Subject: Desktop 3D printer kit

Hello,

We make kits for hobbyists and schools and sell them through model and electronics dealers. Their customers keep asking for a first 3D printer that they can build themselves and watch at work. We want a plastic-filament printer in a clear acrylic frame, and plan on 3,000 a year.

It should print 150 x 150 x 100 mm, at up to 150 mm/s across the bed and 10 mm/s in height, and carry a finished print of 1 kg. It must take 1.75 mm PLA and ABS, so the nozzle has to reach 250 °C and the bed 100 °C, in rooms up to 35 °C. If the power fails, the bed must stay where it is.

With its spool on, it has to stand on a bench space 450 wide and 400 deep. The spool is the common 1 kg size: 200 across, 75 wide, with a 52 bore. Without the spool, the printer should weigh no more than 8 kg, as teachers carry it between rooms.

It runs on 230 V from an ordinary appliance lead, with a switch within reach, and the builder must never have to wire anything at mains voltage. Computers connect through a USB-B plug. Dealers stock standard M6 nozzles, and the owner must be able to change one from the front without opening the frame.

Customers build it at a table with ordinary hand tools. We can send out units ready built where a press or a jig is needed.

We have a small machine shop and an assembly room. Around us are moulders, die casters, sheet-metal and laser shops, extruders, platers, spring makers, woodworkers and board assemblers.

Please send us a design that we can take to a first batch.

Regards,
Product manager

**Design reasoning**

**What moves, and what stays still**

The print grows to 1 kg, so I first decide what has to carry it about. If the bed moves in Y, the motor starts with roughly 0.6 kg of bed and ends with 1.6 kg, and a tall print is shaken at every turn. If the head makes both fast movements, the moving mass stays the same. So the head runs in X on a bridge, the bridge runs in Y under the top rim, and the bed only goes up and down.

The width follows. The head is 50 wide and moves 151 including overrun, so it needs about 201 between the ends of the bridge. The rod sockets and bushings bring the Y rods to 260 apart, and the walls to 294 inside. The frame becomes 304 x 310 x 355 with its feet.

The feed motor could ride on the head, but a NEMA 17 weighs about 225 g and the whole head about 200 g. I put it on the far wall and push the filament through a PTFE tube. The price is a long, slightly springy feed path.

**Driving the bridge**

One belt at one side would leave the other side of a 260 mm bridge to trail. I use a double-shaft NEMA 14 motor on the rear wall, two 5 mm half shafts, and a belt on each side. A 16-tooth GT2 pulley gives 32 mm a turn, so 150 mm/s is 4.7 turns a second. The motor's 0.2 N m at a radius of 5.1 mm gives 39 N, and I count on half at speed. The bridge and head weigh about 0.6 kg, so 5 m/s² takes 3 N. The X motor, 0.12 N m, gives 23 N peak for a 0.2 kg head.

All guides are 6 mm hardened rods in LM6UU ball bushings. The Y rods are free over 290 mm. The one on the X motor's side carries up to about 4 N, with the head at that end. As a simply held beam, it sags 4 x 290³ / (48 x 206,000 x 63.6) = 0.16 mm in the middle. Rods of 8 mm would sag a third as much, but their bushings are 15 across, and the two X rods alone would gain some 85 g. I keep 6 mm for now, but levelling can't remove this slight bow, so it stays open: if first layers come out uneven, the Y rods and their bushings must go to 8 mm.

**Holding the bed up**

Bed stage and print come to about 2.1 kg, or 21 N. A Tr8x2 screw behind the bed lifts them. Its thread rises 2 mm in a turn, about 5 degrees, which should be too shallow to run back under load, so I fit no brake. The NEMA 17 motor gives 2π x 0.26 / 0.002 = 817 N before friction. At about 27% efficiency, 220 N is left. Two screws would hold the bed more squarely, but they'd have to be kept in step.

With one screw the bed hangs forward on two acrylic arms, 96 deep at the root and 43 at the tip. Its middle is 134 ahead of the Z rods. With all the weight taken there, that makes 21 x 134 = 2,800 N mm, which two pairs of bushings 70 apart take as 20 N each. Two short front rods on the side walls guide the arm tips. Without their help, a 1 kg print bends the Z rods by 670 x 207 / (12 x 206,000 x 63.6) = 0.0009 rad, or 0.12 mm at the bed's middle. It comes on gradually as the print grows, but it is there.

The screw stands on an 8 mm ball on the motor's shaft. The ball passes the weight and leaves the helical coupling free to bend. The motor's own bearings therefore carry the 21 N, and they are the parts I'd watch in long use. The motor's maker has still to confirm that they may take this thrust; if not, the screw needs a thrust bearing of its own.

The bed is a 3 mm aluminium-core heater under a 1.9 mm aluminium plate, 180 x 175. Four springs of about 15 N hold it up against screws that are turned from above to level it.

**Hot below, cool above**

Filament must stay stiff until just above the nozzle. A stainless neck, 2.8 outside, 2 inside and 2.5 long, resists heat with 51 K/W. At 210 °C for PLA, about 3.2 W reaches the finned aluminium sink. With a 30 mm fan I estimate 4 K/W there, so 48 °C in a 35 °C room. That is not far below the point where PLA softens, and it needs a test.

The feeder presses the filament on a knurled wheel 11 across. Its spring gives 25 N, and the lever turns that into 25 x 27.5 / 15.5 = 44 N of pinch. The motor can push with 0.26 / 0.0055 = 47 N.

**Panels and fittings**

The panels are 5 mm cast acrylic, laser-cut. They add up to about 0.51 m², so 8 mm sheet would add 1.8 kg and take the estimated 6.5 kg over the limit. Acrylic cracks around threads, so its screw holes are plain, 3.6 across, and the threads sit in fittings, nuts or bought parts. One joiner shape holds nearly all the panels together: 28 in each printer, 84,000 a year.

There are 81 plastic fittings in a printer, 243,000 a year. Printed at a quarter of an hour each, they'd take 60,000 machine hours, so they are moulded. That asks for draft, walls near 2.5, and slides only where a face or hole lies across the mould's opening. Brackets and caps are ABS. Parts that hold motors, the head, the spool or a belt's cut ends are glass-filled nylon, which is stiffer and stands more heat. Bores that grip a rod are reamed after moulding, because draft would leave them tight at one end only.

The heat sink, heat break, heater block and Y couplings are turned or drilled from bar. Small flat brackets are laser-cut aluminium. I buy the motors, bushings, bearings, screw and nut, belts, pulleys, heaters, nozzle, fan, switches and supply.

**Wiring**

An enclosed 12 V, 200 W supply stands on the floor, with its fused and switched inlet looking out through the far wall. The builder connects nothing above 12 V. The controller sits beside it under an acrylic cover, and its USB socket faces a window in the front wall. The head's leads are bound to the filament tube, which arches over the rim. The bridge's leads roll in a loop beside the far wall. The bed's leads hang in a slack loop.

**Building and servicing it**

Floor and electrics come first, then the rear wall with both its drives. The bed stage follows, then Z rods, shelf and front wall. The bridge with its Y rods is lowered in as one unit; Y belts, side walls and rim come last. The Z motor's mount is tightened after the coupling has placed it, and the front rods are tightened with the bed run up to them. The Y shaft line, the screw's bracket with its bearing, the bridge unit, the front guides and the feeder's base and lever leave the factory ready built, because they have press fits. The nozzle is reached through a front opening of 240 x 238.

**Against the brief**

- Build space 150 x 150 x 100: met in X and Y, with 1 mm of overrun. Not assured in Z, where there is nothing to spare: the switches stand just 100 of travel apart, and an error in their places can shorten that. The lower one must move down to allow for it.
- 150 mm/s and 10 mm/s: the forces suffice; print quality at speed is to be tested.
- 1 kg print: met on lifting force, 21 N against 110 N at speed. The sag given above has still to be judged on a full-weight print; if it shows, the Z rods must be thicker.
- Bed stays put without power: to be tested with grease and vibration; at 5 degrees the screw should hold. If it creeps, the Z drive must get a brake.
- Nozzle 250 °C, bed 100 °C, room 35 °C: missed for now, as the nozzle can't yet be heated safely; the temperatures themselves are to be tested. That includes the acrylic carrier plate, 12 mm below the hot bed, which must get a heat shield if it comes near softening. The cartridge has 40 W and the bed 90 W. Only the bed has a thermal fuse; the nozzle relies on firmware. That can't stop a cartridge whose transistor has stuck on, which could start a fire, so a cut-off that needs neither the processor nor that transistor must be fitted and tested before release. Its own sensor, a trip point above 250 °C and the switch that breaks the cartridge's 12 V have still to be worked out, and the model doesn't have them.
- Bench space 450 x 400: met, about 396 x 330 with the spool.
- 8 kg: met by estimate, 6.5 kg.
- 1 kg spool: met, with 77.5 between the holder's lips.
- 230 V, USB-B, M6 nozzle from the front: met. The inlet and its switch face outward, clear of the spool; a 20 x 18 window takes the USB plug; and the nozzle, 238 above the bench, lies within the front opening, which runs from 60 to 298.
- Hand tools: to be tested with first builders, as the Z rods are a tight push into their clamps.
- 3,000 a year: the processes suit it; not costed.

The bushings at the arm tips need more than a press fit: 0.09 mm in ABS, near a hot bed, could slacken and let them ride up. So a 1.5 mm aluminium strap is screwed down over each, with a 9 mm hole for the rod. I have their seats milled to size, and will check them warm.

design.py (build123d, millimetres) builds the pieces and their assembly, and ends with product, the parts list, where each made piece names the folder of its shop programs. Its other words: bodies: what moves as one, the first standing still; joins: how the copies of a body hold; joints: a tree, each at 0 in the pose drawn; flexible: thin and springy; stops: copies that meet at the end of a range; couples: gears, screws, belts and cables; springs: their two ends; cables: drawn only; order: each copy with the way it comes from, and how far; show: about six seconds of the product at work; prop: only held or worked on; carries: the load of its use; yearly: how many are made in a year; spec: the ratings, loads, sizes and flows of such a product; drives: what moves each axis; tools: tool points with their payload; unit: two parts of one bought reducer or screw. Part 1 of 3:

FILE: design.py
"""X runs across the machine and z up. The rear wall's inner face is y = 0; sizes named _F run forward from it."""
import itertools
import math
from collections import defaultdict

from build123d import *


# ---------------------------------------------------------------- sizes

# Holes and moulding
M3, M3_CLEAR, PILOT, M6, M7 = 3, 3.3, 2.3, 6, 7  # PILOT takes a 2.9 thread-forming screw
NUT_AF, NUT_H, LOCK_NUT_H, WASHER_T = 5.5, 2.4, 4, 0.5  # ISO 4032, 10511 and 7089, M3
INSERT = (7, 6)  # M6 heat-set insert: outside, length
DRAFT, FINE_DRAFT, WALL = 1, 0.6, 2.5
ROOT_R = WALL / 2  # in an inside corner between two walls
STIFF_PILOT = 2.4  # the same in glass-filled nylon
CORED_CLEAR = 3.5  # M3 clearance at the wide end of a core pin
GRIP = 0.03  # a plastic seat is this much smaller than the steel in it
NIP = 0.3  # left open in a clamp, so that its screws squeeze what it holds
VENT_D = 4
PANEL_HOLE = 3.6  # for M3: the least that the laser cuts in this sheet

# Box
SHEET, CORNER_R = 5, 2
FOOT_D, FOOT_H, FOOT_IN = 20, 5, 28
WIDTH, HEIGHT = 304, 340
DEPTH = 300  # between rear and front wall
INSIDE = WIDTH / 2 - SHEET
FLOOR_Z = FOOT_H + SHEET
TOP_Z = FLOOR_Z + HEIGHT
SHELF_Z, SHELF_DEPTH = 227, 54
NOTCH_X, NOTCH = 88, (20, 15)
SHELF_HOLE = (34, 42)  # for the Y motor's wires
WINDOW_R, WINDOW_SIDE, WINDOW_Z, DOOR_SIDE, DOOR_Z = 20, 22, (36, 324), 32, (60, 298)
RIM = 28

# Joiner: a "nut face" with two M3 screws into captive nuts, and square to it a "pilot face" with two thread-forming screws
JOINER_L, JOINER_LUG, JOINER_BODY, JOINER_H = 39, 8.5, (29, 11), 8.5
BOSS_PITCH, BOSS_UP, BOSS_D = 19, 6, 9
LUG_PITCH, LUG_IN, CENTRE_IN = 32, 4.5, 5
NUT_SLOT, NUT_SLOT_IN = (5.8, 5), 3
CORNER_JOINER_Z, FLOOR_JOINER_X, RIM_JOINER_X, SHELF_JOINER_F = (122, 270), (56, 127), 82, 25

# Guides: 6 h6 rods in LM6UU ball bushings
ROD_D, BUSH_D, BUSH_L = 6, 12, 19
CAP_L, CAP_W, CAP_H, EAR_PITCH, EAR_D = 24, 18, 9, 25, 7.6
SADDLE_H = BUSH_D / 2 + WALL
SOCKET_D = 11
CLAMP_PITCH, CLAMP_T, CLAMP_H, STEADY_PITCH, STEADY_D = 19, 3, 5, 22, 13
Z_CAP_EAR, Z_CAP_EAR_H = (7, 12), 5.2  # the Z caps' second pair of ears
STOP_T = 1.52  # keeps a Z rod in its sockets

# Steppers, NEMA 14 and NEMA 17: (face, hole square, length)
Y_MOTOR = (35, 26, 42)
X_MOTOR = (35, 26, 28)
BIG_MOTOR = (42, 31, 34)  # Z and feeder
SPIGOT_D, SPIGOT_H, SHAFT_D, SHAFT_L, SHAFT_FLAT, MOTOR_TAP = 22, 2, 5, 20, 2, 4.5
MOUNT_T = 3

# Z axis
Z_ROD_X, Z_ROD_F, Z_RANGE = 82, 34, (-60, 40)
Z_ROD_L = SHELF_Z - FOOT_H
Z_BUSH_MID, Z_BUSH_PITCH = 133, 70
Z_COUPLING_D, Z_COUPLING_L, Z_COUPLING_Z = 18, 25, 64
Z_MOTOR_Z, Z_MOUNT_PITCH, Z_MOUNT_DROP, Z_MOUNT_H = 54, 43, 4.5, 20
BALL_D = 8  # between the motor's shaft and the screw: it passes the thrust and leaves the coupling free to bend
LEAD_D, LEAD, LEAD_Z = 8, 2, (Z_MOTOR_Z + SHAFT_L + BALL_D, 226)  # Tr8x2
BRACKET_Z, BRACKET_H, BRACKET_W, BRACKET_NOSE, BRACKET_PITCH, BRACKET_DROP = 90, 6, 44, 21, 20, 5
B688, B685 = (8, 10.6, 16, 5), (5, 6.9, 11, 5)  # bore, inner ring, outside, width
NUT_Z, NUT_BLOCK_W, NUT_BLOCK_PITCH, NUT_BLOCK_UP = 159, 28, 21, 11
LEAD_NUT_FLANGE, LEAD_NUT_BODY, LEAD_NUT_CIRCLE = 22, 10.2, 16  # T8 flange nut
FINGER_X, FINGER_F, FINGER_DROP = 55, 13.5, 7  # works both Z switches

# Bed stage
ARM_X = Z_ROD_X + CAP_H
ARM_F, ARM_ROOT_F, ARM_ROOT_Z, ARM_TIP_Z, ARM_TOP = (17, 256), 70, 85, 138, 181
PLATE_F, PLATE_Z = 58, 92
CARRIER_Z, CARRIER_END = ARM_TOP - SHEET, 240
PLATE_JOINER_X, SIDE_WEB, SIDE_RIM, SIDE_SCREW_IN = 38, 8, 9, 4.5
BED_F, BED, BED_TAB, BED_Z = 168, (180, 175), (66, 7), 193
HEATER_T, BED_T, LEVEL_PITCH = 3, 1.9, 103
BUILD_SHEET, BUILD_SHEET_T = 160, 0.1
BED_TOP = BED_Z + HEATER_T + BED_T
LEVEL_X = ARM_X - CENTRE_IN
LEVEL_SPRING = dict(wire=0.7, outer=5, active_coils=6, free_length=15.5, fitted_length=BED_Z - ARM_TOP)  # 15 N each
BED_WINDOW = (54, 40)
TIP_F, TIP_Z, TIP_REACH, TIP_W, TIP_BOSS, TIP_BORE = 245.5, 171, 42.5, 17, 15, 9
TIP_DOWN, TIP_UP, TIP_SCREWS = 14, 9, (-9.5, 4.5)
TIP_SEAT = BUSH_D - 0.09  # tighter than GRIP, as ABS slackens when warm; a strap keeps the LM6UU from riding up its rod
TIP_LUGS = (TIP_BOSS + 4, -1)  # for the strap's screws: pitch, and place from the rod
TIE_F, TIE_Z, TIE_PITCH = 249, 150, 7
FRONT_ROD_X, FRONT_ROD_Z, FRONT_ROD_L = ARM_X + SHEET + TIP_REACH, 84, 150  # guides the arm's tip
ROD_BRACKET_H, ROD_BRACKET_PITCH, ROD_BRACKET_LUG = 10.5, 22, 7

# Y axis
Y_Z, Y_SHAFT_F, Y_ROD_X, Y_MOTOR_X, TRAVEL = 319, 21.5, 130, 18, 150
Y_COUPLING_D, Y_COUPLING_L, Y_COUPLING_X, SET_IN = 16, 23, 29, 5
HALF_SHAFT_X, HALF_SHAFT_L, FLAT_L = 42, 80, 11
SUPPORT_X, SUPPORT_T, SUPPORT_PITCH, SUPPORT_FOOT, SUPPORT_CAP_PITCH, SUPPORT_EAR = (57, 100), 7.5, 29, 11, 21, 3.5
CRADLE, CRADLE_W, CRADLE_SCREWS = (-70, 22), 41, (-58, 14)
TEETH, BELT_PITCH, BELT_W, BELT_T, PULLEY_D, FLANGE_D = 16, 2, 6, 0.63, 9.68, 13  # GT2; BELT_T is the back without the teeth
JAW = 0.76  # takes the back only, so the teeth stay in their grooves
BELT_CLAMP_L, BELT_CLAMP_H, BELT_CLAMP_PITCH, BELT_CLAMP_Y, BELT_LUG_D, BELT_LIFT = 48, 9, 43, -11.5, 7, 1  # 11 teeth of each end
PULLEY_HUB, PULLEY_FACE, PULLEY_L, IDLER_W = 6.5, 7, 14.5, 9
PULLEY_MID = PULLEY_HUB + PULLEY_FACE / 2
BELT_R = (PULLEY_D + BELT_T) / 2
Y_BELT_X = HALF_SHAFT_X + HALF_SHAFT_L - PULLEY_L + PULLEY_MID
TAKE_UP = 2  # travel for tensioning a belt; moving its end on by one tooth is worth 1
END_BASE, END_IDLER, END_SLEEVE, END_BORE, END_SCREW_PITCH, PIN_L, PIN_PROUD = 2.5, 9.5, 21, ROD_D + 0.03, 22, 20, 4  # rod end
END_CHEEK = Y_ROD_X - Y_BELT_X + IDLER_W / 2 + 3
END_F = DEPTH - CLAMP_H - TAKE_UP
Y_ROD_L = DEPTH - 0.5

# Bridge and head
X_ROD_PITCH, X_ROD_DROP, X_MOTOR_DROP, X_MOTOR_IN = 52, 22, 31, 3
CARRIAGE_L, CARRIAGE_BUSH, CARRIAGE_SOCKET = 64, 16, 29
X_ROD_Z, X_MOTOR_Z, X_MOTOR_X = Y_Z - X_ROD_DROP, Y_Z - X_MOTOR_DROP, Y_ROD_X - X_MOTOR_IN
X_ROD_L = 2 * (Y_ROD_X - SADDLE_H)
POST_L, IDLER_T, END_PLATE = 12, 3.04, 37
X_FACE_Z = X_MOTOR_Z - IDLER_T
X_BELT_Z = X_MOTOR_Z + POST_L + IDLER_W / 2
HEAD_Z, HEAD_W, HEAD_BUSH, HEAD_SCREW = X_ROD_Z - SADDLE_H, 50, 13, 18
HEAD_SEAT = X_BELT_Z - BELT_W / 2 - BELT_LIFT - HEAD_Z  # of the belt clamp
MOUNT_Z = HEAD_Z - NIP  # top of the fan bracket
TIE_POST, TIE_POST_Y, TIE_UP, BUNDLE = (6, 12), 12.3, 7, 5.3
FAN, FAN_T, FAN_HOLES, FAN_HUB, FAN_BACK, FAN_DROP = 30, 10, 24, 16, 30, 22
FAN_SHEET, FAN_BEND_R, FAN_BRACKET_W, FAN_BRACKET_LIP = 1.9, 2, 48, 11
DUCT_FLANGE, DUCT_IN, DUCT_OUT, DUCT_L, DUCT_LIFT, DUCT_WALL, DUCT_BOSS_H = 33, 28, 21, 18.5, 3.2, 1.8, 11
CHEEK_Y, CHEEK_L = (-6.5, 13), 33

# Hot end
NOZZLE_Z, NOZZLE_L = BED_TOP + BUILD_SHEET_T + Z_RANGE[1] + 0.1, 5.5
BLOCK, BLOCK_Z, BLOCK_BACK = (22, 16, 12), NOZZLE_Z + NOZZLE_L, 6
CARTRIDGE_D, CARTRIDGE_L, CARTRIDGE_AT, SENSOR_D, SENSOR_AT, SENSOR_L = 6, 20, (10, 5), 2, (5.2, 9.5), 6
BREAK_LOW, BREAK_NECK, BREAK_HEX, BREAK_HIGH, BREAK_AF = 6, 2.5, 2, 10, 9.525  # from the hot end up; 3/8 inch hexagon bar
NECK_D, MELT_D, RELIEF_D, RELIEF_W = 2.8, 2, 5.6, 1.5
BREAK_L = BREAK_LOW + BREAK_NECK + BREAK_HEX + BREAK_HIGH
TUBE_D, TUBE_DEPTH = 4, 10.5  # the PTFE tube runs down to 1.5 above the neck
SINK_Z = BLOCK_Z + BLOCK[2] + BREAK_NECK + BREAK_HEX
SINK_D, SINK_CORE, SINK_BORE, SINK_TAP, FIN, FIN_GAP, FINS = 22, 11, 4.2, 12, 0.9, 1.85, 9
COLLAR_D, COLLAR_H, GROOVE_D, GROOVE_W = 16, 3, 12, 2
COLLET_D, COLLET_L, COLLET_SEAT = 8, 6, 6.5
SINK_L = MOUNT_Z + COLLAR_H - SINK_Z

# Feeder and spool holder on the far wall
FEED_F, FEED_Z, FEED_PLANE, FILAMENT_D = 200, 180, 8, 1.75
OUTLET_Y, OUTLET_D, OUTLET_MOUTH, EYE_D, EYE_MOUTH, FITTING_THREAD = 8, 2.2, 5, 4, 6.4, 5
WHEEL_D, WHEEL_L, WHEEL_Z, WHEEL_SET = 11, 11, 3.5, 8.5
WHEEL_TURN = -20  # a key reaches the set screw between roller and lever
FILAMENT_X = (WHEEL_D + FILAMENT_D) / 2
ROLLER_X = FILAMENT_X + (FILAMENT_D + B685[2]) / 2
PIVOT = BIG_MOTOR[1] / 2
LEVER_Z, LEVER_H, HUB_H, SLEEVE_D, SLEEVE_L = 3.2, 11, 7.6, 5, 8
FEED_SPRING_X, FEED_SPRING_Y, FEED_SPRING_Z, SEAT = -12, (-9, 10), LEVER_Z + LEVER_H / 2, 1.5
FEED_SPRING = dict(wire=1, outer=7, active_coils=8, free_length=24, fitted_length=FEED_SPRING_Y[1] - FEED_SPRING_Y[0])  # 25 N, which pinches with 45
SPOOL_F, SPOOL_Z, SPOOL_D, SPOOL_L, SPOOL_LIP, SPOOL_SCREW = 78, 134, 28, 90, 7, (9, 22)  # a 1 kg spool, 200 x 75 with a bore of 52, hangs 20 above the table

# Electrics
OVERRUN = 1  # of X and Y past each end of the build space, before anything hard meets
SWITCH_PITCH, SWITCH_TIP, SWITCH_SIDE, SPACER_D, SPACER_L, PCB_T = 15, 4.5, 8, 7, 8, 1.6
X_SWITCH = (TRAVEL / 2 + FAN_BRACKET_W / 2 + SWITCH_TIP - X_MOTOR_X, FAN_BACK + FAN_SHEET / 2 - SWITCH_SIDE)  # from the X motor's axis
SUPPLY, SUPPLY_F, SUPPLY_HOLES, SUPPLY_VENT, INLET = (150, 82, 40), 216, (120, 60), 3, (48, 28)
BOARD, BOARD_X, BOARD_F, BOARD_HOLES = (96, 100), -57, DEPTH - 52, (88, 92)
BOARD_Z, USB_X, USB_WINDOW, DRIVER_PITCH = FLOOR_Z + SPACER_L, -30, (20, 18), 21
DRIVER_X, DRIVER_ROWS, STANDOFF_L = -35.5, 12.7, 30
COVER_Z = BOARD_Z + PCB_T + STANDOFF_L
MOTORS = ("Z motor", "Y motor", "X motor", "feed motor")
PLUGS = {  # on the controller, from its middle
    "12 V": (31, 44.3), "bed": (13, 44.3), "cartridge": (-5.5, 44.3), "fan": (-16.5, 46),
    **{motor: (-43.5, 35 - k * DRIVER_PITCH) for k, motor in enumerate(MOTORS)},
    **{switch: (-13 + k * 11.5, 13) for k, switch in enumerate(("Z min", "Z max", "X max", "Y min"))},
    "bed sensor": (32, 13), "head sensor": (41.5, 13),
}
GROMMET_D, CLIP = 12, (12, 14, 9)
LOOM_F, LOOM_Z = 166, 205  # the head's leads come in through the far wall
LOOP_X, LOOP_Z, RISER_F, BED_LOOP_F, Z_LEADS_X = 117, 220, 150, 96, 52  # where clips hold the leads

RIGHT, LEFT, FRONT, BACK, UP, DOWN = (Vector(v) for v in ((1, 0, 0), (-1, 0, 0), (0, -1, 0), (0, 1, 0), (0, 0, 1), (0, 0, -1)))
BASE = (Align.CENTER, Align.CENTER, Align.MIN)
CUT = Mode.SUBTRACT


# ---------------------------------------------------------------- features that several pieces share

def span(x0, x1, y0, y1, radius=0, mode=Mode.ADD):
    """A rectangle between two corners, in the open sketch."""
    with Locations(((x0 + x1) / 2, (y0 + y1) / 2)):
        if radius:
            RectangleRounded(abs(x1 - x0), abs(y1 - y0), radius, mode=mode)
        else:
            Rectangle(abs(x1 - x0), abs(y1 - y0), mode=mode)


def pair(pitch, y=0):
    return [(-pitch / 2, y), (pitch / 2, y)]


def square(pitch):
    return pair(pitch, -pitch / 2) + pair(pitch, pitch / 2)


def pull(sketch, z0, z1, draft=DRAFT, mode=Mode.ADD):
    """Extrudes a sketch from z0 to z1, narrowing by the draft."""
    for face in sketch.faces():
        solid = Solid.extrude_taper(face if face.normal_at().Z > 0 else -face, (0, 0, abs(z1 - z0)), draft)
        add((solid if z1 > z0 else solid.mirror(Plane.XY)).translate((0, 0, z0)), mode=mode)


def rib(x0, x1, y0, y1, z0, z1, draft=DRAFT, mode=Mode.ADD):
    """A rectangular rib, wall or pocket with draft, rooted at z0."""
    with BuildSketch() as root:
        span(x0, x1, y0, y1)
    pull(root.sketch, z0, z1, draft, mode)


def boss(points, d, z0, z1, draft=DRAFT, mode=Mode.ADD):
    """Round bosses with draft, rooted at z0."""
    for x, y in points:
        root = Plane((x, y, z0), z_dir=(0, 0, z1 - z0))
        add(Solid.make_cone(d / 2, d / 2 - abs(z1 - z0) * math.tan(math.radians(draft)), abs(z1 - z0), root), mode=mode)


def bore(start, way, d, depth, mode=CUT):
    """A round hole (or pin) from a point, along any direction."""
    add(Solid.make_cylinder(d / 2, depth, Plane(start, z_dir=way)), mode=mode)


def funnel(mouth, way, wide, narrow):
    """A 60 degree lead-in, as a solid."""
    return Solid.make_cone(wide / 2, narrow / 2, (wide - narrow) / 2 / math.tan(math.radians(30)), Plane(mouth, z_dir=way))


def holes(points, d, z0, z1):
    for x, y in points:
        bore((x, y, z0), (0, 0, z1 - z0), d, abs(z1 - z0))


def cored(points, d, wide, narrow):
    """Moulded holes: d across at one end, with a core pin's draft."""
    boss(points, d, wide, narrow, FINE_DRAFT, CUT)


def stiff_pilots(points, wide, narrow):
    """For thread-forming screws in glass-filled nylon: cored to STIFF_PILOT half way."""
    cored(points, STIFF_PILOT + lean(wide - narrow), wide, narrow)


def rod_sockets(points, mouth, floor, through):
    """Reamed for a guide rod, which stops on the drill's cone; a vent runs on through."""
    way = math.copysign(1, floor - mouth)
    holes(points, ROD_D - GRIP, mouth, floor + way * 0.2)
    for x, y in points:
        add(Solid.make_cone((ROD_D - GRIP) / 2, VENT_D / 2, 0.6, Plane((x, y, floor + way * 0.2), z_dir=(0, 0, way))), mode=CUT)
        add(Solid.make_cone(ROD_D / 2 + 0.4, ROD_D / 2 - 0.1, 0.5, Plane((x, y, mouth), z_dir=(0, 0, way))), mode=CUT)
    holes(points, VENT_D, floor, through)


def slab(x0, x1, y0, y1, z0, z1, mode=Mode.ADD):
    add(Solid.make_box(x1 - x0, y1 - y0, z1 - z0, Plane((x0, y0, z0))), mode=mode)


def turned(*profile, mode=Mode.ADD):
    """Revolves (diameter, z) points about Z."""
    with BuildSketch(Plane.XZ) as section:
        Polygon(*[(d / 2, z) for d, z in profile], align=None)
    revolve(section.sketch, Axis.Z, mode=mode)


def hexagon(across_flats, z0, z1, mode=Mode.ADD, y=0):
    with BuildSketch(Plane((0, y, z0))) as section:
        RegularPolygon(across_flats / 2, 6, major_radius=False)
    extrude(section.sketch, z1 - z0, mode=mode)


def ears(points):
    return [(x, y + dy) for x, y in points for dy in (-EAR_PITCH / 2, EAR_PITCH / 2)]


def low_ears(points):
    return [(x - way * Z_CAP_EAR[0], y + way * Z_CAP_EAR[1]) for x, y in points for way in (-1, 1)]


def saddles(points, z0, z1):
    """Saddles for bushings that lie along X, each with two ears for its cap."""
    for x, y in points:
        rib(x - CAP_L / 2, x + CAP_L / 2, y - CAP_W / 2, y + CAP_W / 2, z0, z1)
    boss(ears(points), EAR_D, z0, z1)


def bush_seats(points, z):
    """LM6UU seats between two lips, and the rod's way through them."""
    for x, y in points:
        bore((x - BUSH_L / 2 - 0.1, y, z), RIGHT, BUSH_D - GRIP, BUSH_L + 0.2)
        bore((x - CAP_L / 2 - 0.5, y, z), RIGHT, ROD_D + 2, CAP_L + 1)


def belt_teeth(x0, x1):
    """The middles of the grooves that take a GT2 belt's teeth."""
    count = int((x1 - x0) / BELT_PITCH) - 1
    return [(x0 + x1) / 2 + (k - (count - 1) / 2) * BELT_PITCH for k in range(count)]


def lean(length, draft=FINE_DRAFT):
    return abs(length) * math.tan(math.radians(draft))


# ---------------------------------------------------------------- laser-cut panels
# A panel's screw holes follow from the fittings that are screwed to it: see "layout".

def screw_holes(panel):
    with Locations(*HOLES[panel]):
        Circle(PANEL_HOLE / 2, mode=CUT)


def round_holes(points, d):
    with Locations(*points):
        Circle(d / 2, mode=CUT)


def make_rear_wall():
    with BuildPart() as wall:
        with BuildSketch() as outline:
            span(-WIDTH / 2, WIDTH / 2, FLOOR_Z, TOP_Z, CORNER_R)
            span(NOTCH_X - NOTCH[0] / 2, NOTCH_X + NOTCH[0] / 2, 0, FLOOR_Z + NOTCH[1], CORNER_R, CUT)
            screw_holes("Rear wall")
        extrude(amount=SHEET)
    return wall.part


def make_front_wall():
    with BuildPart() as wall:
        with BuildSketch():
            span(-WIDTH / 2, WIDTH / 2, FLOOR_Z, TOP_Z, CORNER_R)
            span(-WIDTH / 2 + DOOR_SIDE, WIDTH / 2 - DOOR_SIDE, *DOOR_Z, WINDOW_R, CUT)
            with Locations((USB_X, BOARD_Z + 7)):
                RectangleRounded(*USB_WINDOW, CORNER_R, mode=CUT)  # takes a USB-B plug's moulding
            screw_holes("Front wall")
        extrude(amount=SHEET)
    return wall.part


def make_near_wall():
    with BuildPart() as wall:
        with BuildSketch():
            span(0, DEPTH, FLOOR_Z, TOP_Z, CORNER_R)
            with BuildSketch(mode=CUT) as window:
                span(WINDOW_SIDE, DEPTH - WINDOW_SIDE, *WINDOW_Z)
                span(0, SHELF_DEPTH, SHELF_Z - 18, SHELF_Z + 14, mode=CUT)  # carries the shelf
                for z in (FRONT_ROD_Z, FRONT_ROD_Z + FRONT_ROD_L):  # carry the front rod
                    span(TIP_F - 20, DEPTH, z - 15, z + 15, mode=CUT)
                fillet(window.vertices(), 10)
            screw_holes("Near wall")
        extrude(amount=SHEET)
    return wall.part


def make_far_wall():
    with BuildPart() as wall:
        with BuildSketch():
            span(0, DEPTH, FLOOR_Z, TOP_Z, CORNER_R)
            with Locations((SUPPLY_F, FLOOR_Z + SUPPLY[2] / 2)):
                RectangleRounded(INLET[0] + 2, INLET[1] + 2, CORNER_R, mode=CUT)
            round_holes([(FEED_F, FEED_Z)], SPIGOT_D + 0.3)
            round_holes([(LOOM_F, LOOM_Z)], GROMMET_D)
            screw_holes("Far wall")
        extrude(amount=SHEET)
    return wall.part


def make_floor():
    with BuildPart() as floor:
        with BuildSketch():
            span(-WIDTH / 2, WIDTH / 2, SHEET, -DEPTH - SHEET, CORNER_R)
            round_holes(pair(2 * Z_ROD_X, -Z_ROD_F), ROD_D + 0.2)
            screw_holes("Floor")
        extrude(amount=SHEET)
    return floor.part


def make_top_rim():
    with BuildPart() as rim:
        with BuildSketch():
            span(-WIDTH / 2, WIDTH / 2, SHEET, -DEPTH - SHEET, CORNER_R)
            span(-WIDTH / 2 + RIM, WIDTH / 2 - RIM, SHEET - RIM, -DEPTH - SHEET + RIM, WINDOW_R, CUT)
            screw_holes("Top rim")
        extrude(amount=SHEET)
    return rim.part


def make_shelf():
    with BuildPart() as shelf:
        with BuildSketch():
            span(-INSIDE, INSIDE, 0, -SHELF_DEPTH, 3)
            round_holes([(SHELF_HOLE[0], -SHELF_HOLE[1])], GROMMET_D)
            screw_holes("Shelf")
        extrude(amount=SHEET)
    return shelf.part


def make_arm():
    with BuildPart() as arm:
        with BuildSketch() as outline:
            Polygon((ARM_F[0], ARM_ROOT_Z), (ARM_ROOT_F, ARM_ROOT_Z), (ARM_F[1], ARM_TIP_Z), (ARM_F[1], ARM_TOP), (ARM_F[0], ARM_TOP), align=None)
            fillet(outline.vertices().filter_by(lambda v: v.Y == ARM_TIP_Z), 5)
            fillet(outline.vertices().filter_by(lambda v: v.Y == ARM_TOP or v.X == ARM_F[0]), 3)
            round_holes([(TIE_F, TIE_Z + dz) for dz in (-TIE_PITCH / 2, TIE_PITCH / 2)], PANEL_HOLE)
            screw_holes("Arm")
        extrude(amount=SHEET)
    return arm.part


def make_carriage_plate():
    middle = (PLATE_Z + CARRIER_Z) / 2
    with BuildPart() as plate:
        with BuildSketch():
            span(-ARM_X, ARM_X, PLATE_Z, CARRIER_Z, 3)
            with BuildSketch(mode=CUT) as windows:
                with Locations((0, middle)):
                    Polygon((9, -21), (39, 0), (9, 21), align=None)
                    Polygon((40, 22), (66, 5), (66, 22), align=None)
                    Polygon((40, -22), (66, -22), (66, -5), align=None)
                fillet(windows.vertices(), 1.5)
                mirror(about=Plane.YZ)
            screw_holes("Carriage plate")
        extrude(amount=SHEET)
    return plate.part


def make_carrier_plate():
    with BuildPart() as plate:
        with BuildSketch():
            span(-ARM_X, ARM_X, -PLATE_F - SHEET, -CARRIER_END, CORNER_R)
            with Locations((0, -BED_F)):
                RectangleRounded(*BED_WINDOW, CORNER_R, mode=CUT)
            with Locations(*pair(74, -228)):
                RectangleRounded(22, 12, 1, mode=CUT)
            with Locations(*pair(16, -206)):
                SlotOverall(7, 4, rotation=90, mode=CUT)  # for a cable tie
            round_holes(pair(110, -86), 10)
            screw_holes("Carrier plate")
        extrude(amount=SHEET)
    return plate.part


def make_controller_cover():
    with BuildPart() as cover:
        with BuildSketch():
            span(-BOARD[0] / 2 - 4, BOARD[0] / 2 + 4, -BOARD[1] / 2 - 1.5, BOARD[1] / 2 + 8, CORNER_R)
            screw_holes("Controller cover")
        extrude(amount=SHEET)
    return cover.part


def make_idler_plate():  # aluminium, in the X motor's place under the near end carriage
    with BuildPart() as plate:
        with BuildSketch():
            RectangleRounded(END_PLATE, END_PLATE, CORNER_R)
            SlotCenterToCenter(2 * TAKE_UP, M3_CLEAR, mode=CUT)  # tensions the X belt
            round_holes(square(X_MOTOR[1]), M3_CLEAR)
        extrude(amount=IDLER_T)
    return plate.part


def switch_taps():
    return [(X_SWITCH[0] + dx, X_SWITCH[1]) for dx in (0, SWITCH_PITCH)]


def make_switch_plate():  # aluminium, on the X motor's NEMA 14 face; it carries the X switch
    side, (x, y) = END_PLATE / 2, X_SWITCH
    tip = x - SWITCH_TIP + OVERRUN
    with BuildPart() as plate:
        with BuildSketch() as outline:
            Polygon((-side, -side), (side, -side), (side, y + 4.5), (tip, y + 4.5), (tip, y - 4.5), (-side, y - 4.5), align=None)
            fillet(outline.vertices(), CORNER_R)
            round_holes([(0, 0)], SPIGOT_D + 0.3)
            round_holes(square(X_MOTOR[1]), M3_CLEAR)
            round_holes(switch_taps(), M3)
        extrude(amount=IDLER_T)
    return plate.part


def make_tip_strap():  # aluminium, over the bushing at an arm's tip; the front rod passes through it
    with BuildPart() as strap:
        with BuildSketch():
            RectangleRounded(TIP_LUGS[0] + 8, 13, 3)
            round_holes([(0, 0)], TIP_BORE)
            round_holes(pair(*TIP_LUGS), M3_CLEAR)
        extrude(amount=STOP_T)
    return strap.part


def make_rod_stop():  # aluminium, under the floor and a Z rod's end
    with BuildPart() as stop:
        with BuildSketch():
            SlotCenterToCenter(CLAMP_PITCH, 10)
            round_holes(pair(CLAMP_PITCH), M3_CLEAR)
        extrude(amount=STOP_T)
    return stop.part


# ---------------------------------------------------------------- mouldings, all drawn along Z

def make_joiner():
    """Pilot face on z = 0, nut face on y = 0."""
    with BuildPart() as joiner:
        with BuildSketch(mode=Mode.PRIVATE) as lugs:
            span(-JOINER_L / 2, JOINER_L / 2, -3, JOINER_LUG, 2.5)
        pull(lugs.sketch, 0, JOINER_H)
        with BuildSketch(mode=Mode.PRIVATE) as body:
            span(-JOINER_BODY[0] / 2, JOINER_BODY[0] / 2, -3, JOINER_BODY[1], 1)
        pull(body.sketch, 0, JOINER_H)
        split(bisect_by=Plane.XZ, keep=Keep.BOTTOM)
        for x, _ in pair(BOSS_PITCH):
            bore((x, 0, BOSS_UP), BACK, BOSS_D, JOINER_BODY[1] - 0.5, Mode.ADD)
        for x, _ in pair(BOSS_PITCH):
            with BuildPart(mode=CUT) as slot:
                rib(x - NUT_SLOT[0] / 2, x + NUT_SLOT[0] / 2, NUT_SLOT_IN, NUT_SLOT_IN + NUT_SLOT[1], 0, BOSS_UP + 3.4, FINE_DRAFT)
                chamfer(slot.edges().group_by(Axis.Z)[-1].filter_by(Axis.Y), 1.4)
            bore((x, 0, BOSS_UP), BACK, M3_CLEAR, JOINER_BODY[1])
        with BuildSketch(mode=Mode.PRIVATE) as pocket:
            with Locations((0, CENTRE_IN)):
                RegularPolygon(NUT_AF / 2 + 0.1, 6, major_radius=False)
        pull(pocket.sketch, 0, LOCK_NUT_H, FINE_DRAFT, CUT)
        cored([(0, CENTRE_IN)], CORED_CLEAR, JOINER_H, 0)
        cored(pair(LUG_PITCH, LUG_IN), PILOT, JOINER_H, 0)
        slab(-4, 4, 0, 2, 4.5, 6.5, CUT)
    return joiner.part


def make_bearing_cap():
    top = CAP_H - NIP
    with BuildPart() as cap:
        rib(-CAP_L / 2, CAP_L / 2, -CAP_W / 2, CAP_W / 2, 0, top)
        chamfer(cap.edges().group_by(Axis.Z)[-1].filter_by(Axis.X), 4.4)
        for x, _ in pair(6):
            slab(x - 0.8, x + 0.8, -CAP_W / 2, CAP_W / 2, top - 1.4, top, CUT)
        rib(-2, 2, -EAR_PITCH / 2, EAR_PITCH / 2, 0, top - 2)
        boss(ears([(0, 0)]), EAR_D, 0, top)
        bush_seats([(0, 0)], -NIP)
        cored(ears([(0, 0)]), CORED_CLEAR, top, 0)
    return cap.part


def make_z_cap():
    """A bearing cap with two low ears more, which hold it shut while the arm is off."""
    with BuildPart() as cap:
        add(make_bearing_cap())
        boss(low_ears([(0, 0)]), EAR_D, 0, Z_CAP_EAR_H)
        cored(low_ears([(0, 0)]), CORED_CLEAR, Z_CAP_EAR_H, 0)
    return cap.part


def make_side_bracket():
    """X along the Z rod, Y forward from it, Z outward from the web."""
    front, end, bushes = PLATE_F - Z_ROD_F, (CARRIER_Z - PLATE_Z) / 2, pair(Z_BUSH_PITCH)
    with BuildPart() as bracket:
        saddles(bushes, 0, SIDE_WEB)
        boss(low_ears(bushes), EAR_D, 0, SIDE_WEB)
        with BuildSketch(mode=Mode.PRIVATE) as web:
            span(-end, end, 7, front + 1)
        pull(web.sketch, 0, -WALL)
        rib(-end, end, front - WALL, front + 1, 0, -SIDE_RIM)
        for side in (-1, 1):
            rib(side * end, side * (end - WALL), 0, front + 1, 0, -SIDE_RIM)
            rib(side * end, side * (Z_BUSH_PITCH / 2 - 3.2), front - 7.5, front + 1, 0, -SIDE_RIM)
            for root, tip in ((27, 21.5), (39, 39)):  # ribs from each saddle to the plate
                with BuildSketch(mode=Mode.PRIVATE) as stay:
                    Polygon(*[(side * x, y) for x, y in ((root - 0.8, 7.5), (root + 0.8, 7.5), (tip + 0.8, front + 1), (tip - 0.8, front + 1))][::side], align=None)
                pull(stay.sketch, 0, 2)
        split(bisect_by=Plane.XZ.offset(-front))
        underside = bracket.faces().filter_by(Plane.XY).filter_by_position(Axis.Z, -WALL - 0.1, -WALL + 0.1)[0]
        fillet(underside.edges().sort_by(Axis.Y)[1:], ROOT_R)  # where the web meets its rim
        bush_seats(bushes, SIDE_WEB)
        cored(ears(bushes) + low_ears(bushes), PILOT, SIDE_WEB, 0)
        holes(ears(bushes), PILOT, 0, -WALL)
        for x, _ in bushes:
            bore((x, front, -SIDE_SCREW_IN), FRONT, PILOT, 8)
    return bracket.part


def flanged_bush(pitch, outside, inside, make_bore):
    with BuildPart() as bush:
        with BuildSketch(mode=Mode.PRIVATE) as flange:
            SlotCenterToCenter(pitch, EAR_D)
        pull(flange.sketch, 0, CLAMP_T)
        boss([(0, 0)], outside, 0, CLAMP_H)
        make_bore([(0, 0)], inside, CLAMP_H, 0)
        chamfer(bush.edges().filter_by(GeomType.CIRCLE).group_by(Axis.Z)[-1].sort_by(SortBy.RADIUS)[0], 0.4)
        cored(pair(pitch), CORED_CLEAR, CLAMP_T, 0)
    return bush.part


def make_rod_clamp():
    return flanged_bush(CLAMP_PITCH, SOCKET_D, ROD_D - GRIP, holes)


def make_screw_steady():
    return flanged_bush(STEADY_PITCH, STEADY_D, LEAD_D + 0.4, cored)


def make_screw_bracket():
    """Stands out from the wall (y = 0) and holds a 688 bearing."""
    nose = (0, -Z_ROD_F)
    with BuildPart() as bracket:
        with BuildSketch(mode=Mode.PRIVATE) as outline:
            Polygon((-BRACKET_W / 2, 1), (-BRACKET_W / 2, -6), (-BRACKET_NOSE / 2 + 1, -Z_ROD_F + 3), (BRACKET_NOSE / 2 - 1, -Z_ROD_F + 3), (BRACKET_W / 2, -6), (BRACKET_W / 2, 1), align=None)
        pull(outline.sketch, 0, BRACKET_H)
        boss([nose], BRACKET_NOSE, 0, BRACKET_H)
        with BuildSketch(mode=Mode.PRIVATE) as pocket:
            Polygon((-19.5, -WALL), (-19.5, -6), (-11, -23), (11, -23), (19.5, -6), (19.5, -WALL), align=None)
            for x, _ in pair(BRACKET_PITCH):
                span(x - 3.3, x + 3.3, 0, -8.8, mode=CUT)
        pull(pocket.sketch, 0, BRACKET_H - WALL, mode=CUT)
        rib(-BRACKET_PITCH / 2, BRACKET_PITCH / 2, 1, -WALL + 0.3, 0, -2 * BRACKET_DROP)
        for x, _ in pair(BRACKET_PITCH):
            rib(x - 3.1, x + 3.1, 1, -8.6, 0, -2 * BRACKET_DROP)
            bore((x, 0, -BRACKET_DROP), FRONT, PILOT, 9)
        split(bisect_by=Plane.XZ)
        cored(pair(BRACKET_PITCH, -4.4), 3, BRACKET_H, -1.5)
        holes([nose], B688[2] - GRIP, BRACKET_H, BRACKET_H - B688[3])
        boss([nose], B688[2] + 0.8, BRACKET_H, BRACKET_H - 0.5, 45, CUT)  # lead-in
        holes([nose], B688[2] - 2, 0, BRACKET_H)
    return bracket.part


def make_nut_block():
    nut, side, top = (0, -Z_ROD_F), NUT_BLOCK_W / 2, NUT_BLOCK_UP + 4
    with BuildPart() as block:
        boss([nut], NUT_BLOCK_W, 0, MOUNT_T)
        rib(-side, side, -Z_ROD_F - 1, -PLATE_F - 1, 0, MOUNT_T)
        with BuildSketch(mode=Mode.PRIVATE) as finger:
            Polygon((8, -Z_ROD_F - 10), (FINGER_X + 4, -FINGER_F - 3), (FINGER_X + 4, -FINGER_F + 3), (FINGER_X - 6, -FINGER_F + 3), (8, -Z_ROD_F + 9), align=None)
        pull(finger.sketch, 0, MOUNT_T)
        with BuildSketch(mode=Mode.PRIVATE) as stiffener:
            Polygon((12.5, -Z_ROD_F - 5.5), (FINGER_X - 14, -FINGER_F - 9), (FINGER_X - 15, -FINGER_F - 7), (12.5, -Z_ROD_F - 3.2), align=None)
        pull(stiffener.sketch, MOUNT_T, MOUNT_T + 5)
        rib(FINGER_X - 2.5, FINGER_X + 2.5, -FINGER_F - 2, -FINGER_F + 2, 0, -FINGER_DROP)
        rib(-side, side, -PLATE_F + WALL, -PLATE_F - 1, 0, top)
        for way in (-1, 1):
            rib(way * side, way * (side - WALL), -Z_ROD_F - 1, -PLATE_F - 1, 0, top)
            rib(way * side, way * (NUT_BLOCK_PITCH / 2 - 3), -PLATE_F + 7.5, -PLATE_F - 1, 0, top)
            bore((way * NUT_BLOCK_PITCH / 2, -PLATE_F, NUT_BLOCK_UP), BACK, PILOT, 8)
        split(bisect_by=Plane.XZ.offset(PLATE_F), keep=Keep.BOTTOM)
        cored(pair(NUT_BLOCK_PITCH, -PLATE_F + 3.8), 3, 0, NUT_BLOCK_UP - 3.5)
        holes([nut], LEAD_NUT_BODY + 0.2, 0, MOUNT_T)
        holes([(0, y - Z_ROD_F) for y, _ in pair(LEAD_NUT_CIRCLE)], M3_CLEAR, 0, MOUNT_T)
    return block.part


def make_z_motor_mount():  # NEMA 17 face
    side = BIG_MOTOR[0] / 2 + 4
    with BuildPart() as mount:
        for way in (-1, 1):
            rib(way * side, way * (side - WALL), Z_ROD_F + 1, -BIG_MOTOR[0] / 2, 0, -Z_MOUNT_H, FINE_DRAFT)
        split(bisect_by=Plane((0, -BIG_MOTOR[0] / 2, -2), z_dir=(0, 1, 3)))
        rib(-side, side, Z_ROD_F + 1, -BIG_MOTOR[0] / 2, 0, MOUNT_T)
        rib(-side, side, Z_ROD_F + 1, Z_ROD_F - WALL, 0, -Z_MOUNT_H, FINE_DRAFT)
        for way in (-1, 1):
            rib(way * side, way * (Z_MOUNT_PITCH / 2 - 3), Z_ROD_F + 1, Z_ROD_F - 8, 0, -2 * Z_MOUNT_DROP, FINE_DRAFT)
            bore((way * Z_MOUNT_PITCH / 2, Z_ROD_F, -Z_MOUNT_DROP), FRONT, STIFF_PILOT, 8.5)
        split(bisect_by=Plane.XZ.offset(-Z_ROD_F))
        holes([(0, 0)], SPIGOT_D + 0.3, 0, MOUNT_T)
        holes(square(BIG_MOTOR[1]), M3_CLEAR, 0, MOUNT_T)
    return mount.part


def shaft_seat(z):
    """Half of a 685 bearing's seat, along Y."""
    bore((0, -B685[3] / 2 - 0.05, z), BACK, B685[2] - GRIP, B685[3] + 0.1)
    bore((0, -SUPPORT_T, z), BACK, B685[2] - 2, 2 * SUPPORT_T)


def make_shaft_support():
    with BuildPart() as support:
        rib(-SUPPORT_CAP_PITCH / 2, SUPPORT_CAP_PITCH / 2, -SUPPORT_T / 2, SUPPORT_T / 2, 0, Y_SHAFT_F, FINE_DRAFT)
        boss(pair(SUPPORT_CAP_PITCH), EAR_D, 0, Y_SHAFT_F, FINE_DRAFT)
        boss(pair(SUPPORT_PITCH), EAR_D, 0, SUPPORT_FOOT)
        rib(-7.5, 7.5, -1.6, 1.6, 0, Y_SHAFT_F - 8, FINE_DRAFT, CUT)
        shaft_seat(Y_SHAFT_F)
        cored(pair(SUPPORT_CAP_PITCH), PILOT, Y_SHAFT_F, 0)
        cored(pair(SUPPORT_PITCH), PILOT, 0, SUPPORT_FOOT - 2)
    return support.part


def make_support_cap():
    arch, ear = B685[2] / 2 + 2, SUPPORT_EAR - NIP
    with BuildPart() as cap:
        rib(-arch - 1, arch + 1, -SUPPORT_T / 2, SUPPORT_T / 2, 0, arch + 1, FINE_DRAFT)
        bore((0, -SUPPORT_T, -NIP), BACK, 2 * arch, 2 * SUPPORT_T, Mode.INTERSECT)
        rib(-SUPPORT_CAP_PITCH / 2, SUPPORT_CAP_PITCH / 2, -SUPPORT_T / 2, SUPPORT_T / 2, 0, ear, FINE_DRAFT)
        boss(pair(SUPPORT_CAP_PITCH), EAR_D, 0, ear)
        shaft_seat(-NIP)
        cored(pair(SUPPORT_CAP_PITCH), CORED_CLEAR, ear, 0)
    return cap.part


def make_y_motor_cradle():
    """NEMA 14 face on z = 0; the wall is at y = -Y_SHAFT_F."""
    wall, side = -Y_SHAFT_F, CRADLE_W / 2
    with BuildPart() as cradle:
        for end in CRADLE:
            rib(-side, side, wall - 2, wall + MOUNT_T, 0, end, FINE_DRAFT)
            for way in (-1, 1):
                rib(way * side, way * (side - 2.8), wall - 2, wall + 6, 0, end, FINE_DRAFT)
        with BuildSketch(mode=Mode.PRIVATE) as face:
            span(-side + 1, side - 1, wall - 4, Y_MOTOR[0] / 2, 3)
        pull(face.sketch, 0, MOUNT_T)
        split(bisect_by=Plane.XZ.offset(-wall), keep=Keep.BOTTOM)
        holes([(0, 0)], SPIGOT_D + 0.3, 0, MOUNT_T)
        holes(square(Y_MOTOR[1]), M3_CLEAR, 0, MOUNT_T)
        for z in CRADLE_SCREWS:
            for x, _ in pair(Y_MOTOR[1]):
                bore((x, wall, z), BACK, M3_CLEAR, MOUNT_T)
    return cradle.part


def make_tip_bracket():
    """On the arm's outer face (y = 0). Its upright socket holds the LM6UU that runs on a front rod."""
    socket, lugs = [(0, TIP_REACH)], pair(TIP_LUGS[0], TIP_REACH + TIP_LUGS[1])
    with BuildPart() as bracket:
        with BuildSketch(mode=Mode.PRIVATE) as outline:
            Polygon((-TIP_W / 2, -1), (TIP_W / 2, -1), (TIP_BOSS / 2 - 0.2, TIP_REACH), (-TIP_BOSS / 2 + 0.2, TIP_REACH), align=None)
        pull(outline.sketch, 0, TIP_UP)
        pull(outline.sketch, 0, -TIP_DOWN)
        boss(socket, TIP_BOSS, 0, TIP_UP + 1)
        boss(socket, TIP_BOSS, 0, -TIP_DOWN)
        boss(lugs, 7, 0, TIP_UP + 1)
        boss(lugs, 7, 0, -7)
        for way in (-1, 1):
            with BuildSketch(mode=Mode.PRIVATE) as pocket:
                Polygon(*[(way * x, y) for x, y in ((3, WALL), (6.3, WALL), (5.4, TIP_REACH - 7), (0.8, TIP_REACH - 8), (0.8, 11), (3, 11))][::way], align=None)
            pull(pocket.sketch, -TIP_DOWN, TIP_UP - 2, FINE_DRAFT, CUT)
        split(bisect_by=Plane.XZ, keep=Keep.BOTTOM)
        cored(socket, TIP_BORE, -TIP_DOWN, 0)
        holes(socket, TIP_SEAT, TIP_UP + 1, TIP_UP + 1 - BUSH_L)
        boss(socket, BUSH_D + 0.8, TIP_UP + 1, TIP_UP + 0.5, 45, CUT)  # lead-in
        cored(lugs, PILOT, TIP_UP + 1, -7)
        for z in TIP_SCREWS:
            bore((0, 0, z), BACK, PILOT, 9)
            for way in (-1, 1):
                slab(way * 4.5 - 2, way * 4.5 + 2, 0, 0.8, z - 3, z + 3, CUT)
    return bracket.part


def make_rod_bracket():  # on a side wall (y = 0), at each end of a front rod
    rod, side = (0, FRONT_ROD_X - INSIDE), ROD_BRACKET_PITCH / 2 + 3
    with BuildPart() as bracket:
        rib(-side, side, 1, rod[1] - 0.5, 0, WALL)
        rib(-side, side, 1, -WALL, 0, ROD_BRACKET_LUG)
        rib(-1.5, 1.5, 1, rod[1], 0, ROD_BRACKET_LUG)
        boss([rod], SOCKET_D, 0, ROD_BRACKET_H)
        for way in (-1, 1):
            rib(way * side, way * (side - 6), 1, rod[1] - 0.5, 0, ROD_BRACKET_LUG)
            bore((way * ROD_BRACKET_PITCH / 2, 0, ROD_BRACKET_LUG / 2), FRONT, PILOT, 9)
        split(bisect_by=Plane.XZ)
        rod_sockets([rod], ROD_BRACKET_H, WALL, 0)
    return bracket.part


def make_belt_clamp():
    """Both ends of a belt lie in its toothed slot, which the carriage shuts. On the head, its eye leads the tube between the belt's runs."""
    end, lugs = BELT_CLAMP_L / 2, pair(BELT_CLAMP_PITCH, BELT_CLAMP_Y)
    floor = BELT_CLAMP_H - BELT_LIFT - BELT_W - 0.3
    mouth = JAW / 2 + lean(BELT_CLAMP_H - floor)
    with BuildPart() as clamp:
        rib(-end, end, -BELT_R - 2.5, -BELT_R + 2.9, 0, BELT_CLAMP_H, FINE_DRAFT)
        boss(lugs, BELT_LUG_D, 0, BELT_CLAMP_H)
        for x, y in lugs:
            rib(x - 1.8, x + 1.8, y, -BELT_R - 1.5, 0, BELT_CLAMP_H, FINE_DRAFT)
        boss([(0, 0)], EAR_D, 0, floor)
        rib(-end - 1, end + 1, -BELT_R - mouth, -BELT_R + mouth, BELT_CLAMP_H, floor, FINE_DRAFT, CUT)
        for x in belt_teeth(-end, end):
            rib(x - 0.6, x + 0.6, -BELT_R, -BELT_R + 1.2, BELT_CLAMP_H, floor, FINE_DRAFT, CUT)
        cored(lugs, CORED_CLEAR, BELT_CLAMP_H, 0)
        holes([(0, 0)], TUBE_D + 0.3, 0, floor)
    return clamp.part


def make_end_carriage():
    """X along the Y rod, Y up from it, Z outward from the web."""
    end, floor, bushes, axis = CARRIAGE_L / 2, -X_MOTOR_DROP, pair(2 * CARRIAGE_BUSH), BUSH_D / 2
    sockets, clamp, motor = pair(X_ROD_PITCH, -X_ROD_DROP), pair(BELT_CLAMP_PITCH, BELT_CLAMP_Y), axis - X_MOTOR_IN
    with BuildPart() as carriage:
        rib(-end, end, floor - 1, CAP_W / 2, 0, -WALL)
        saddles(bushes, 0, -WALL)
        saddles(bushes, 0, axis)
        slab(-8, 8, floor + 2, -CAP_W / 2 - 0.3, -WALL, 0, CUT)  # the X belt's way
        rib(-end, end, floor - 1, floor + MOUNT_T, 0, motor + X_MOTOR[0] / 2, FINE_DRAFT)
        rib(-19, 19, floor - 1, floor + MOUNT_T, 0, motor - X_MOTOR[0] / 2, FINE_DRAFT)
        for way in (-1, 1):
            rib(way * end, way * (end - WALL), floor - 1, floor + 10, 0, motor + 4, FINE_DRAFT)
        split(bisect_by=Plane.XZ.offset(-floor), keep=Keep.BOTTOM)
        boss(sockets, SOCKET_D, 0, axis - CARRIAGE_SOCKET, FINE_DRAFT)
        boss(clamp, 6.6, 0, axis)
        bush_seats(bushes, axis)
        stiff_pilots(ears(bushes) + clamp, axis, 0)
        holes(ears(bushes) + clamp, STIFF_PILOT, 0, -WALL)
        rod_sockets(sockets, axis - CARRIAGE_SOCKET, -WALL, 0)
        bore((0, floor, motor), BACK, SPIGOT_D + 0.3, MOUNT_T)
        for x, z in square(X_MOTOR[1]):
            bore((x, floor, motor + z), BACK, M3_CLEAR, MOUNT_T)
    return carriage.part


def rod_end_moulding():
    belt = Y_ROD_X - Y_BELT_X
    screws = [(belt, y) for y, _ in pair(END_SCREW_PITCH)]
    with BuildPart() as end:
        with BuildSketch(mode=Mode.PRIVATE) as base:
            span(4.5, belt + 10, -15, 15, 3)
        pull(base.sketch, 0, END_BASE)
        boss([(0, 0)], SOCKET_D, 0, END_SLEEVE)
        rib(4, belt - IDLER_W / 2, -5, 5, 0, END_IDLER + 5, FINE_DRAFT)
        rib(belt + IDLER_W / 2, END_CHEEK, -5, 5, END_BASE, END_IDLER + 5, FINE_DRAFT)
        boss(screws, 6.6, END_BASE, 11)
        holes([(0, 0)], END_BORE, 0, END_SLEEVE)
        boss([(0, 0)], END_BORE + 0.8, END_SLEEVE, END_SLEEVE - 0.5, 45, CUT)  # lead-in
        cored(screws, PILOT + 0.15, 11, 0)
    return end.part


def make_rod_end():
    """Holds a Y belt's idler. It slides on the rod's front end, and two screws in line with the belt draw it toward the wall."""
    with BuildPart() as end:
        add(rod_end_moulding())
        bore((0, 0, END_IDLER), RIGHT, M3 - GRIP, END_CHEEK)
    return end.part


def make_head_carriage():
    bushes = [(x, y) for x, _ in pair(2 * HEAD_BUSH) for y, _ in pair(X_ROD_PITCH)]
    side, clamp = HEAD_W / 2, pair(BELT_CLAMP_PITCH, BELT_CLAMP_Y)
    with BuildPart() as head:
        rib(-side, side, -X_ROD_PITCH / 2, X_ROD_PITCH / 2, 0, WALL)
        saddles(bushes, 0, SADDLE_H)
        boss([(0, 0)], COLLAR_D + 4.4, 0, COLLAR_H + 2)
        boss(pair(2 * HEAD_SCREW), 6.2, 0, SADDLE_H)
        rib(side - WALL, side, TIE_POST_Y - TIE_POST[0] / 2, TIE_POST_Y + TIE_POST[0] / 2, 0, TIE_POST[1], FINE_DRAFT)  # the leads are tied to it
        boss(clamp, 6.6, 0, HEAD_SEAT, FINE_DRAFT)
        for way in (-1, 1):  # these shut the belt clamp's slot
            rib(way * 11, way * (side - 1), -BELT_R - 1.2, -BELT_R + 0.9, 0, HEAD_SEAT, FINE_DRAFT)
        bush_seats(bushes, SADDLE_H)
        stiff_pilots(ears(bushes) + pair(2 * HEAD_SCREW), SADDLE_H, 0)
        stiff_pilots(clamp, HEAD_SEAT, 0)
        holes([(0, 0)], COLLAR_D + 0.2, 0, COLLAR_H - NIP)
        holes([(0, 0)], 12.4, 0, COLLAR_H + 2)
    return head.part


def duct_cone(wall=0):
    """The air's way from the fan to the fins, or the shell round it."""
    with BuildPart(mode=Mode.PRIVATE) as cone:
        for d, y, z in ((DUCT_IN, 0, 0), (DUCT_OUT, DUCT_LIFT, DUCT_L)):
            with BuildSketch(Plane((0, y, z))):
                Circle(d / 2 + wall)
        loft()
    return cone.part


def make_fan_duct():
    """On the fan bracket (z = 0). Its cheeks keep the air between the fins."""
    with BuildPart() as duct:
        with BuildSketch(mode=Mode.PRIVATE) as flange:
            RectangleRounded(DUCT_FLANGE, DUCT_FLANGE, 4)
        pull(flange.sketch, 0, DUCT_WALL)
        add(duct_cone(DUCT_WALL))
        boss(square(FAN_HOLES), 6.4, 0, DUCT_BOSS_H + 1)
        for way in (-1, 1):
            rib(way * (SINK_D / 2 + 0.4), way * (SINK_D / 2 + 2.8), *CHEEK_Y, 0, CHEEK_L, FINE_DRAFT)
        add(duct_cone(), mode=CUT)
        stiff_pilots(square(FAN_HOLES), 0, DUCT_BOSS_H)
    return duct.part

def make_feeder_base():  # NEMA 17 face
    side = BIG_MOTOR[0] / 2
    with BuildPart() as base:
        with BuildSketch(mode=Mode.PRIVATE) as plate:
            RectangleRounded(2 * side, 2 * side, 3)
        pull(plate.sketch, 0, MOUNT_T)
        rib(FILAMENT_X - 6, FILAMENT_X + 6, OUTLET_Y, side + 1, 0, FEED_PLANE + 6)  # outlet
        split(bisect_by=Plane.XZ.offset(-side))
        rib(FEED_SPRING_X - 5.5, FEED_SPRING_X + 5.5, FEED_SPRING_Y[1] - SEAT, FEED_SPRING_Y[1] + 2.5, MOUNT_T, FEED_SPRING_Z + 5.5)
        rib(FILAMENT_X - 3, FILAMENT_X + 3, 10, side - 2, 0, 3.4, mode=CUT)
        holes([(0, 0)], WHEEL_D + 2, 0, MOUNT_T)
        holes(square(BIG_MOTOR[1]), M3_CLEAR, 0, MOUNT_T)
        bore((FILAMENT_X, side, FEED_PLANE), FRONT, OUTLET_D, side - OUTLET_Y)
        add(funnel((FILAMENT_X, OUTLET_Y, FEED_PLANE), BACK, OUTLET_MOUTH, OUTLET_D), mode=CUT)
        bore((FILAMENT_X, side, FEED_PLANE), FRONT, *INSERT)
        bore((FEED_SPRING_X, FEED_SPRING_Y[1], FEED_SPRING_Z), FRONT, FEED_SPRING["outer"] + 0.4, SEAT + 0.5)
    return base.part


def make_feeder_lever():  # in the base's axes, standing on z = 0
    pivot, roller, seat = [(PIVOT, -PIVOT)], [(ROLLER_X, 0)], FEED_SPRING_Y[0]
    floor, eye = FEED_PLANE - B685[3] / 2 - LEVER_Z, (FILAMENT_X, seat - 3, FEED_PLANE - LEVER_Z)
    with BuildPart() as lever:
        with BuildSketch(mode=Mode.PRIVATE) as arm:
            Polygon((PIVOT - 5, -PIVOT + 2), (PIVOT + 4, -PIVOT + 2), (ROLLER_X + 4, 0), (ROLLER_X - 4, 0), align=None)
        pull(arm.sketch, 0, floor - 0.3)
        with BuildSketch(mode=Mode.PRIVATE) as web:  # stiffens the arm against the spring
            Polygon((FEED_SPRING_X, seat - 1), (FEED_SPRING_X + 5, seat - 8), (PIVOT, -PIVOT - 4), (PIVOT, seat - 1), align=None)
        pull(web.sketch, 0, 2.5)
        boss(roller, 8.4, 0, floor - 0.3)
        boss(pivot, SLEEVE_D + 5, 0, HUB_H)
        rib(0, PIVOT + 3, seat - 3, seat + SEAT, 0, HUB_H)
        rib(-30, PIVOT - 4, seat - 3, seat + SEAT, 0, LEVER_H)
        holes([(-PIVOT, -PIVOT)], 9.2, 0, 2)  # clears a screw's head, so that only the filament stops the lever
        bore((*roller[0], 0), UP, B685[1] - 0.2, floor, Mode.ADD)
        bore((*roller[0], 0), UP, B685[0] + GRIP, floor + B685[3], Mode.ADD)
        cored(pivot, SLEEVE_D + 0.3, HUB_H, 0)
        stiff_pilots(roller, floor + B685[3], 0)
        bore(eye, BACK, EYE_D, 3 + SEAT)
        bore(eye, FRONT, EYE_MOUTH, 10)
        add(funnel(eye, BACK, EYE_MOUTH, EYE_D), mode=CUT)
        bore((FEED_SPRING_X, seat, FEED_SPRING_Z - LEVER_Z), BACK, FEED_SPRING["outer"] + 0.4, SEAT)
    return lever.part


def make_spool_holder():
    with BuildPart() as holder:
        bore((0, 0, -2), BACK, SPOOL_D, SPOOL_L - 1, Mode.ADD)
        split(bisect_by=Plane.XY)
        with BuildPart() as plates:
            rib(-SPOOL_D / 2 - 2, SPOOL_D / 2 + 2, -1, MOUNT_T, 0, SPOOL_SCREW[1] + 6)
            for y0, y1 in ((SPOOL_LIP, SPOOL_LIP + WALL), (SPOOL_L - MOUNT_T, SPOOL_L)):  # the spool turns between these lips
                rib(-SPOOL_D / 2 - 1, SPOOL_D / 2 + 1, y0, y1, 0, SPOOL_D / 2 + 4)
            fillet([e for e in plates.edges().filter_by(Axis.Y) if e.center().Z > 1], 5)
        with BuildPart(mode=CUT):
            rib(-SPOOL_D, SPOOL_D, MOUNT_T, SPOOL_L - MOUNT_T, 0, SPOOL_D)
            bore((0, 0, -2), BACK, SPOOL_D - 2 * WALL, SPOOL_L, Mode.INTERSECT)
        split(bisect_by=Plane.XZ, keep=Keep.BOTTOM)
        for x, _ in pair(2 * SPOOL_SCREW[0]):
            bore((x, 0, SPOOL_SCREW[1]), BACK, M3_CLEAR, MOUNT_T)
    return holder.part


# ---------------------------------------------------------------- metal pieces and the board

def shaft(d, length):
    with BuildPart() as rod:
        Cylinder(d / 2, length, align=BASE)
        chamfer(rod.edges().filter_by(GeomType.CIRCLE), 0.4)
    return rod.part


def make_z_rod():
    return shaft(ROD_D, Z_ROD_L)


def make_y_rod():
    return shaft(ROD_D, Y_ROD_L)


def make_x_rod():
    return shaft(ROD_D, X_ROD_L)


def make_front_rod():
    return shaft(ROD_D, FRONT_ROD_L)


def make_half_shaft():
    with BuildPart() as half:
        add(shaft(SHAFT_D, HALF_SHAFT_L))
        for z0, z1 in ((0, FLAT_L), (HALF_SHAFT_L - PULLEY_L, HALF_SHAFT_L)):  # flats for the set screws
            slab(SHAFT_FLAT, SHAFT_D, -SHAFT_D, SHAFT_D, z0, z1, CUT)
    return half.part


def make_y_coupling():
    with BuildPart() as coupling:
        Cylinder(Y_COUPLING_D / 2, Y_COUPLING_L, align=BASE)
        chamfer(coupling.edges().filter_by(GeomType.CIRCLE), 0.5)
        holes([(0, 0)], SHAFT_D + 0.03, 0, Y_COUPLING_L)
        for z in (SET_IN, Y_COUPLING_L - SET_IN):
            bore((0, 0, z), RIGHT, M3, Y_COUPLING_D)
    return coupling.part


def bed_outline():
    with BuildSketch() as outline:
        RectangleRounded(*BED, 1)
        span(-BED_TAB[0] / 2, BED_TAB[0] / 2, 0, BED[1] / 2 + BED_TAB[1], 1)
        round_holes([(x, y) for x, _ in pair(2 * LEVEL_X) for y, _ in pair(LEVEL_PITCH)], M3_CLEAR)
    return outline.sketch


def make_bed_plate():
    with BuildPart() as plate:
        extrude(bed_outline(), BED_T)
    return plate.part


def make_spring(wire, outer, fitted_length, **_):
    with BuildPart() as spring:
        turned((outer - 2 * wire, 0), (outer, 0), (outer, fitted_length), (outer - 2 * wire, fitted_length))
    return spring.part


def make_level_spring():
    return make_spring(**LEVEL_SPRING)


def make_feeder_spring():
    return make_spring(**FEED_SPRING)


def sink_grooves():
    """(from, to, diameter) of each groove, from the hot end up."""
    fins = [(FIN + k * (FIN + FIN_GAP), (k + 1) * (FIN + FIN_GAP), SINK_CORE) for k in range(FINS)]
    return fins + [(SINK_L - COLLAR_H - GROOVE_W, SINK_L - COLLAR_H, GROOVE_D)]


def drill_cone(wide, narrow):
    """The length of a 118 degree drill's point between two diameters."""
    return (wide - narrow) / 2 / math.tan(math.radians(59))


def make_heat_sink():  # groove mount 16 / 12
    finned, tap_drill, drilled = FINS * (FIN + FIN_GAP), M7 - 1, SINK_TAP + 2
    seat = SINK_L - COLLET_SEAT
    with BuildPart() as sink:
        turned((SINK_BORE, 0), (SINK_D, 0), (SINK_D, finned), (COLLAR_D, finned), (COLLAR_D, SINK_L), (SINK_BORE, SINK_L))
        for z0, z1, d in sink_grooves():
            turned((d, z0), (SINK_D + 2, z0), (SINK_D + 2, z1), (d, z1), mode=CUT)
        turned((0, 0), (M7, 0), (M7, SINK_TAP), (tap_drill, SINK_TAP), (tap_drill, drilled), (0, drilled + drill_cone(tap_drill, 0)), mode=CUT)
        holes([(0, 0)], COLLET_D, SINK_L, seat)
        holes([(0, 0)], COLLET_D - 0.2, seat, seat - 0.6)
    return sink.part
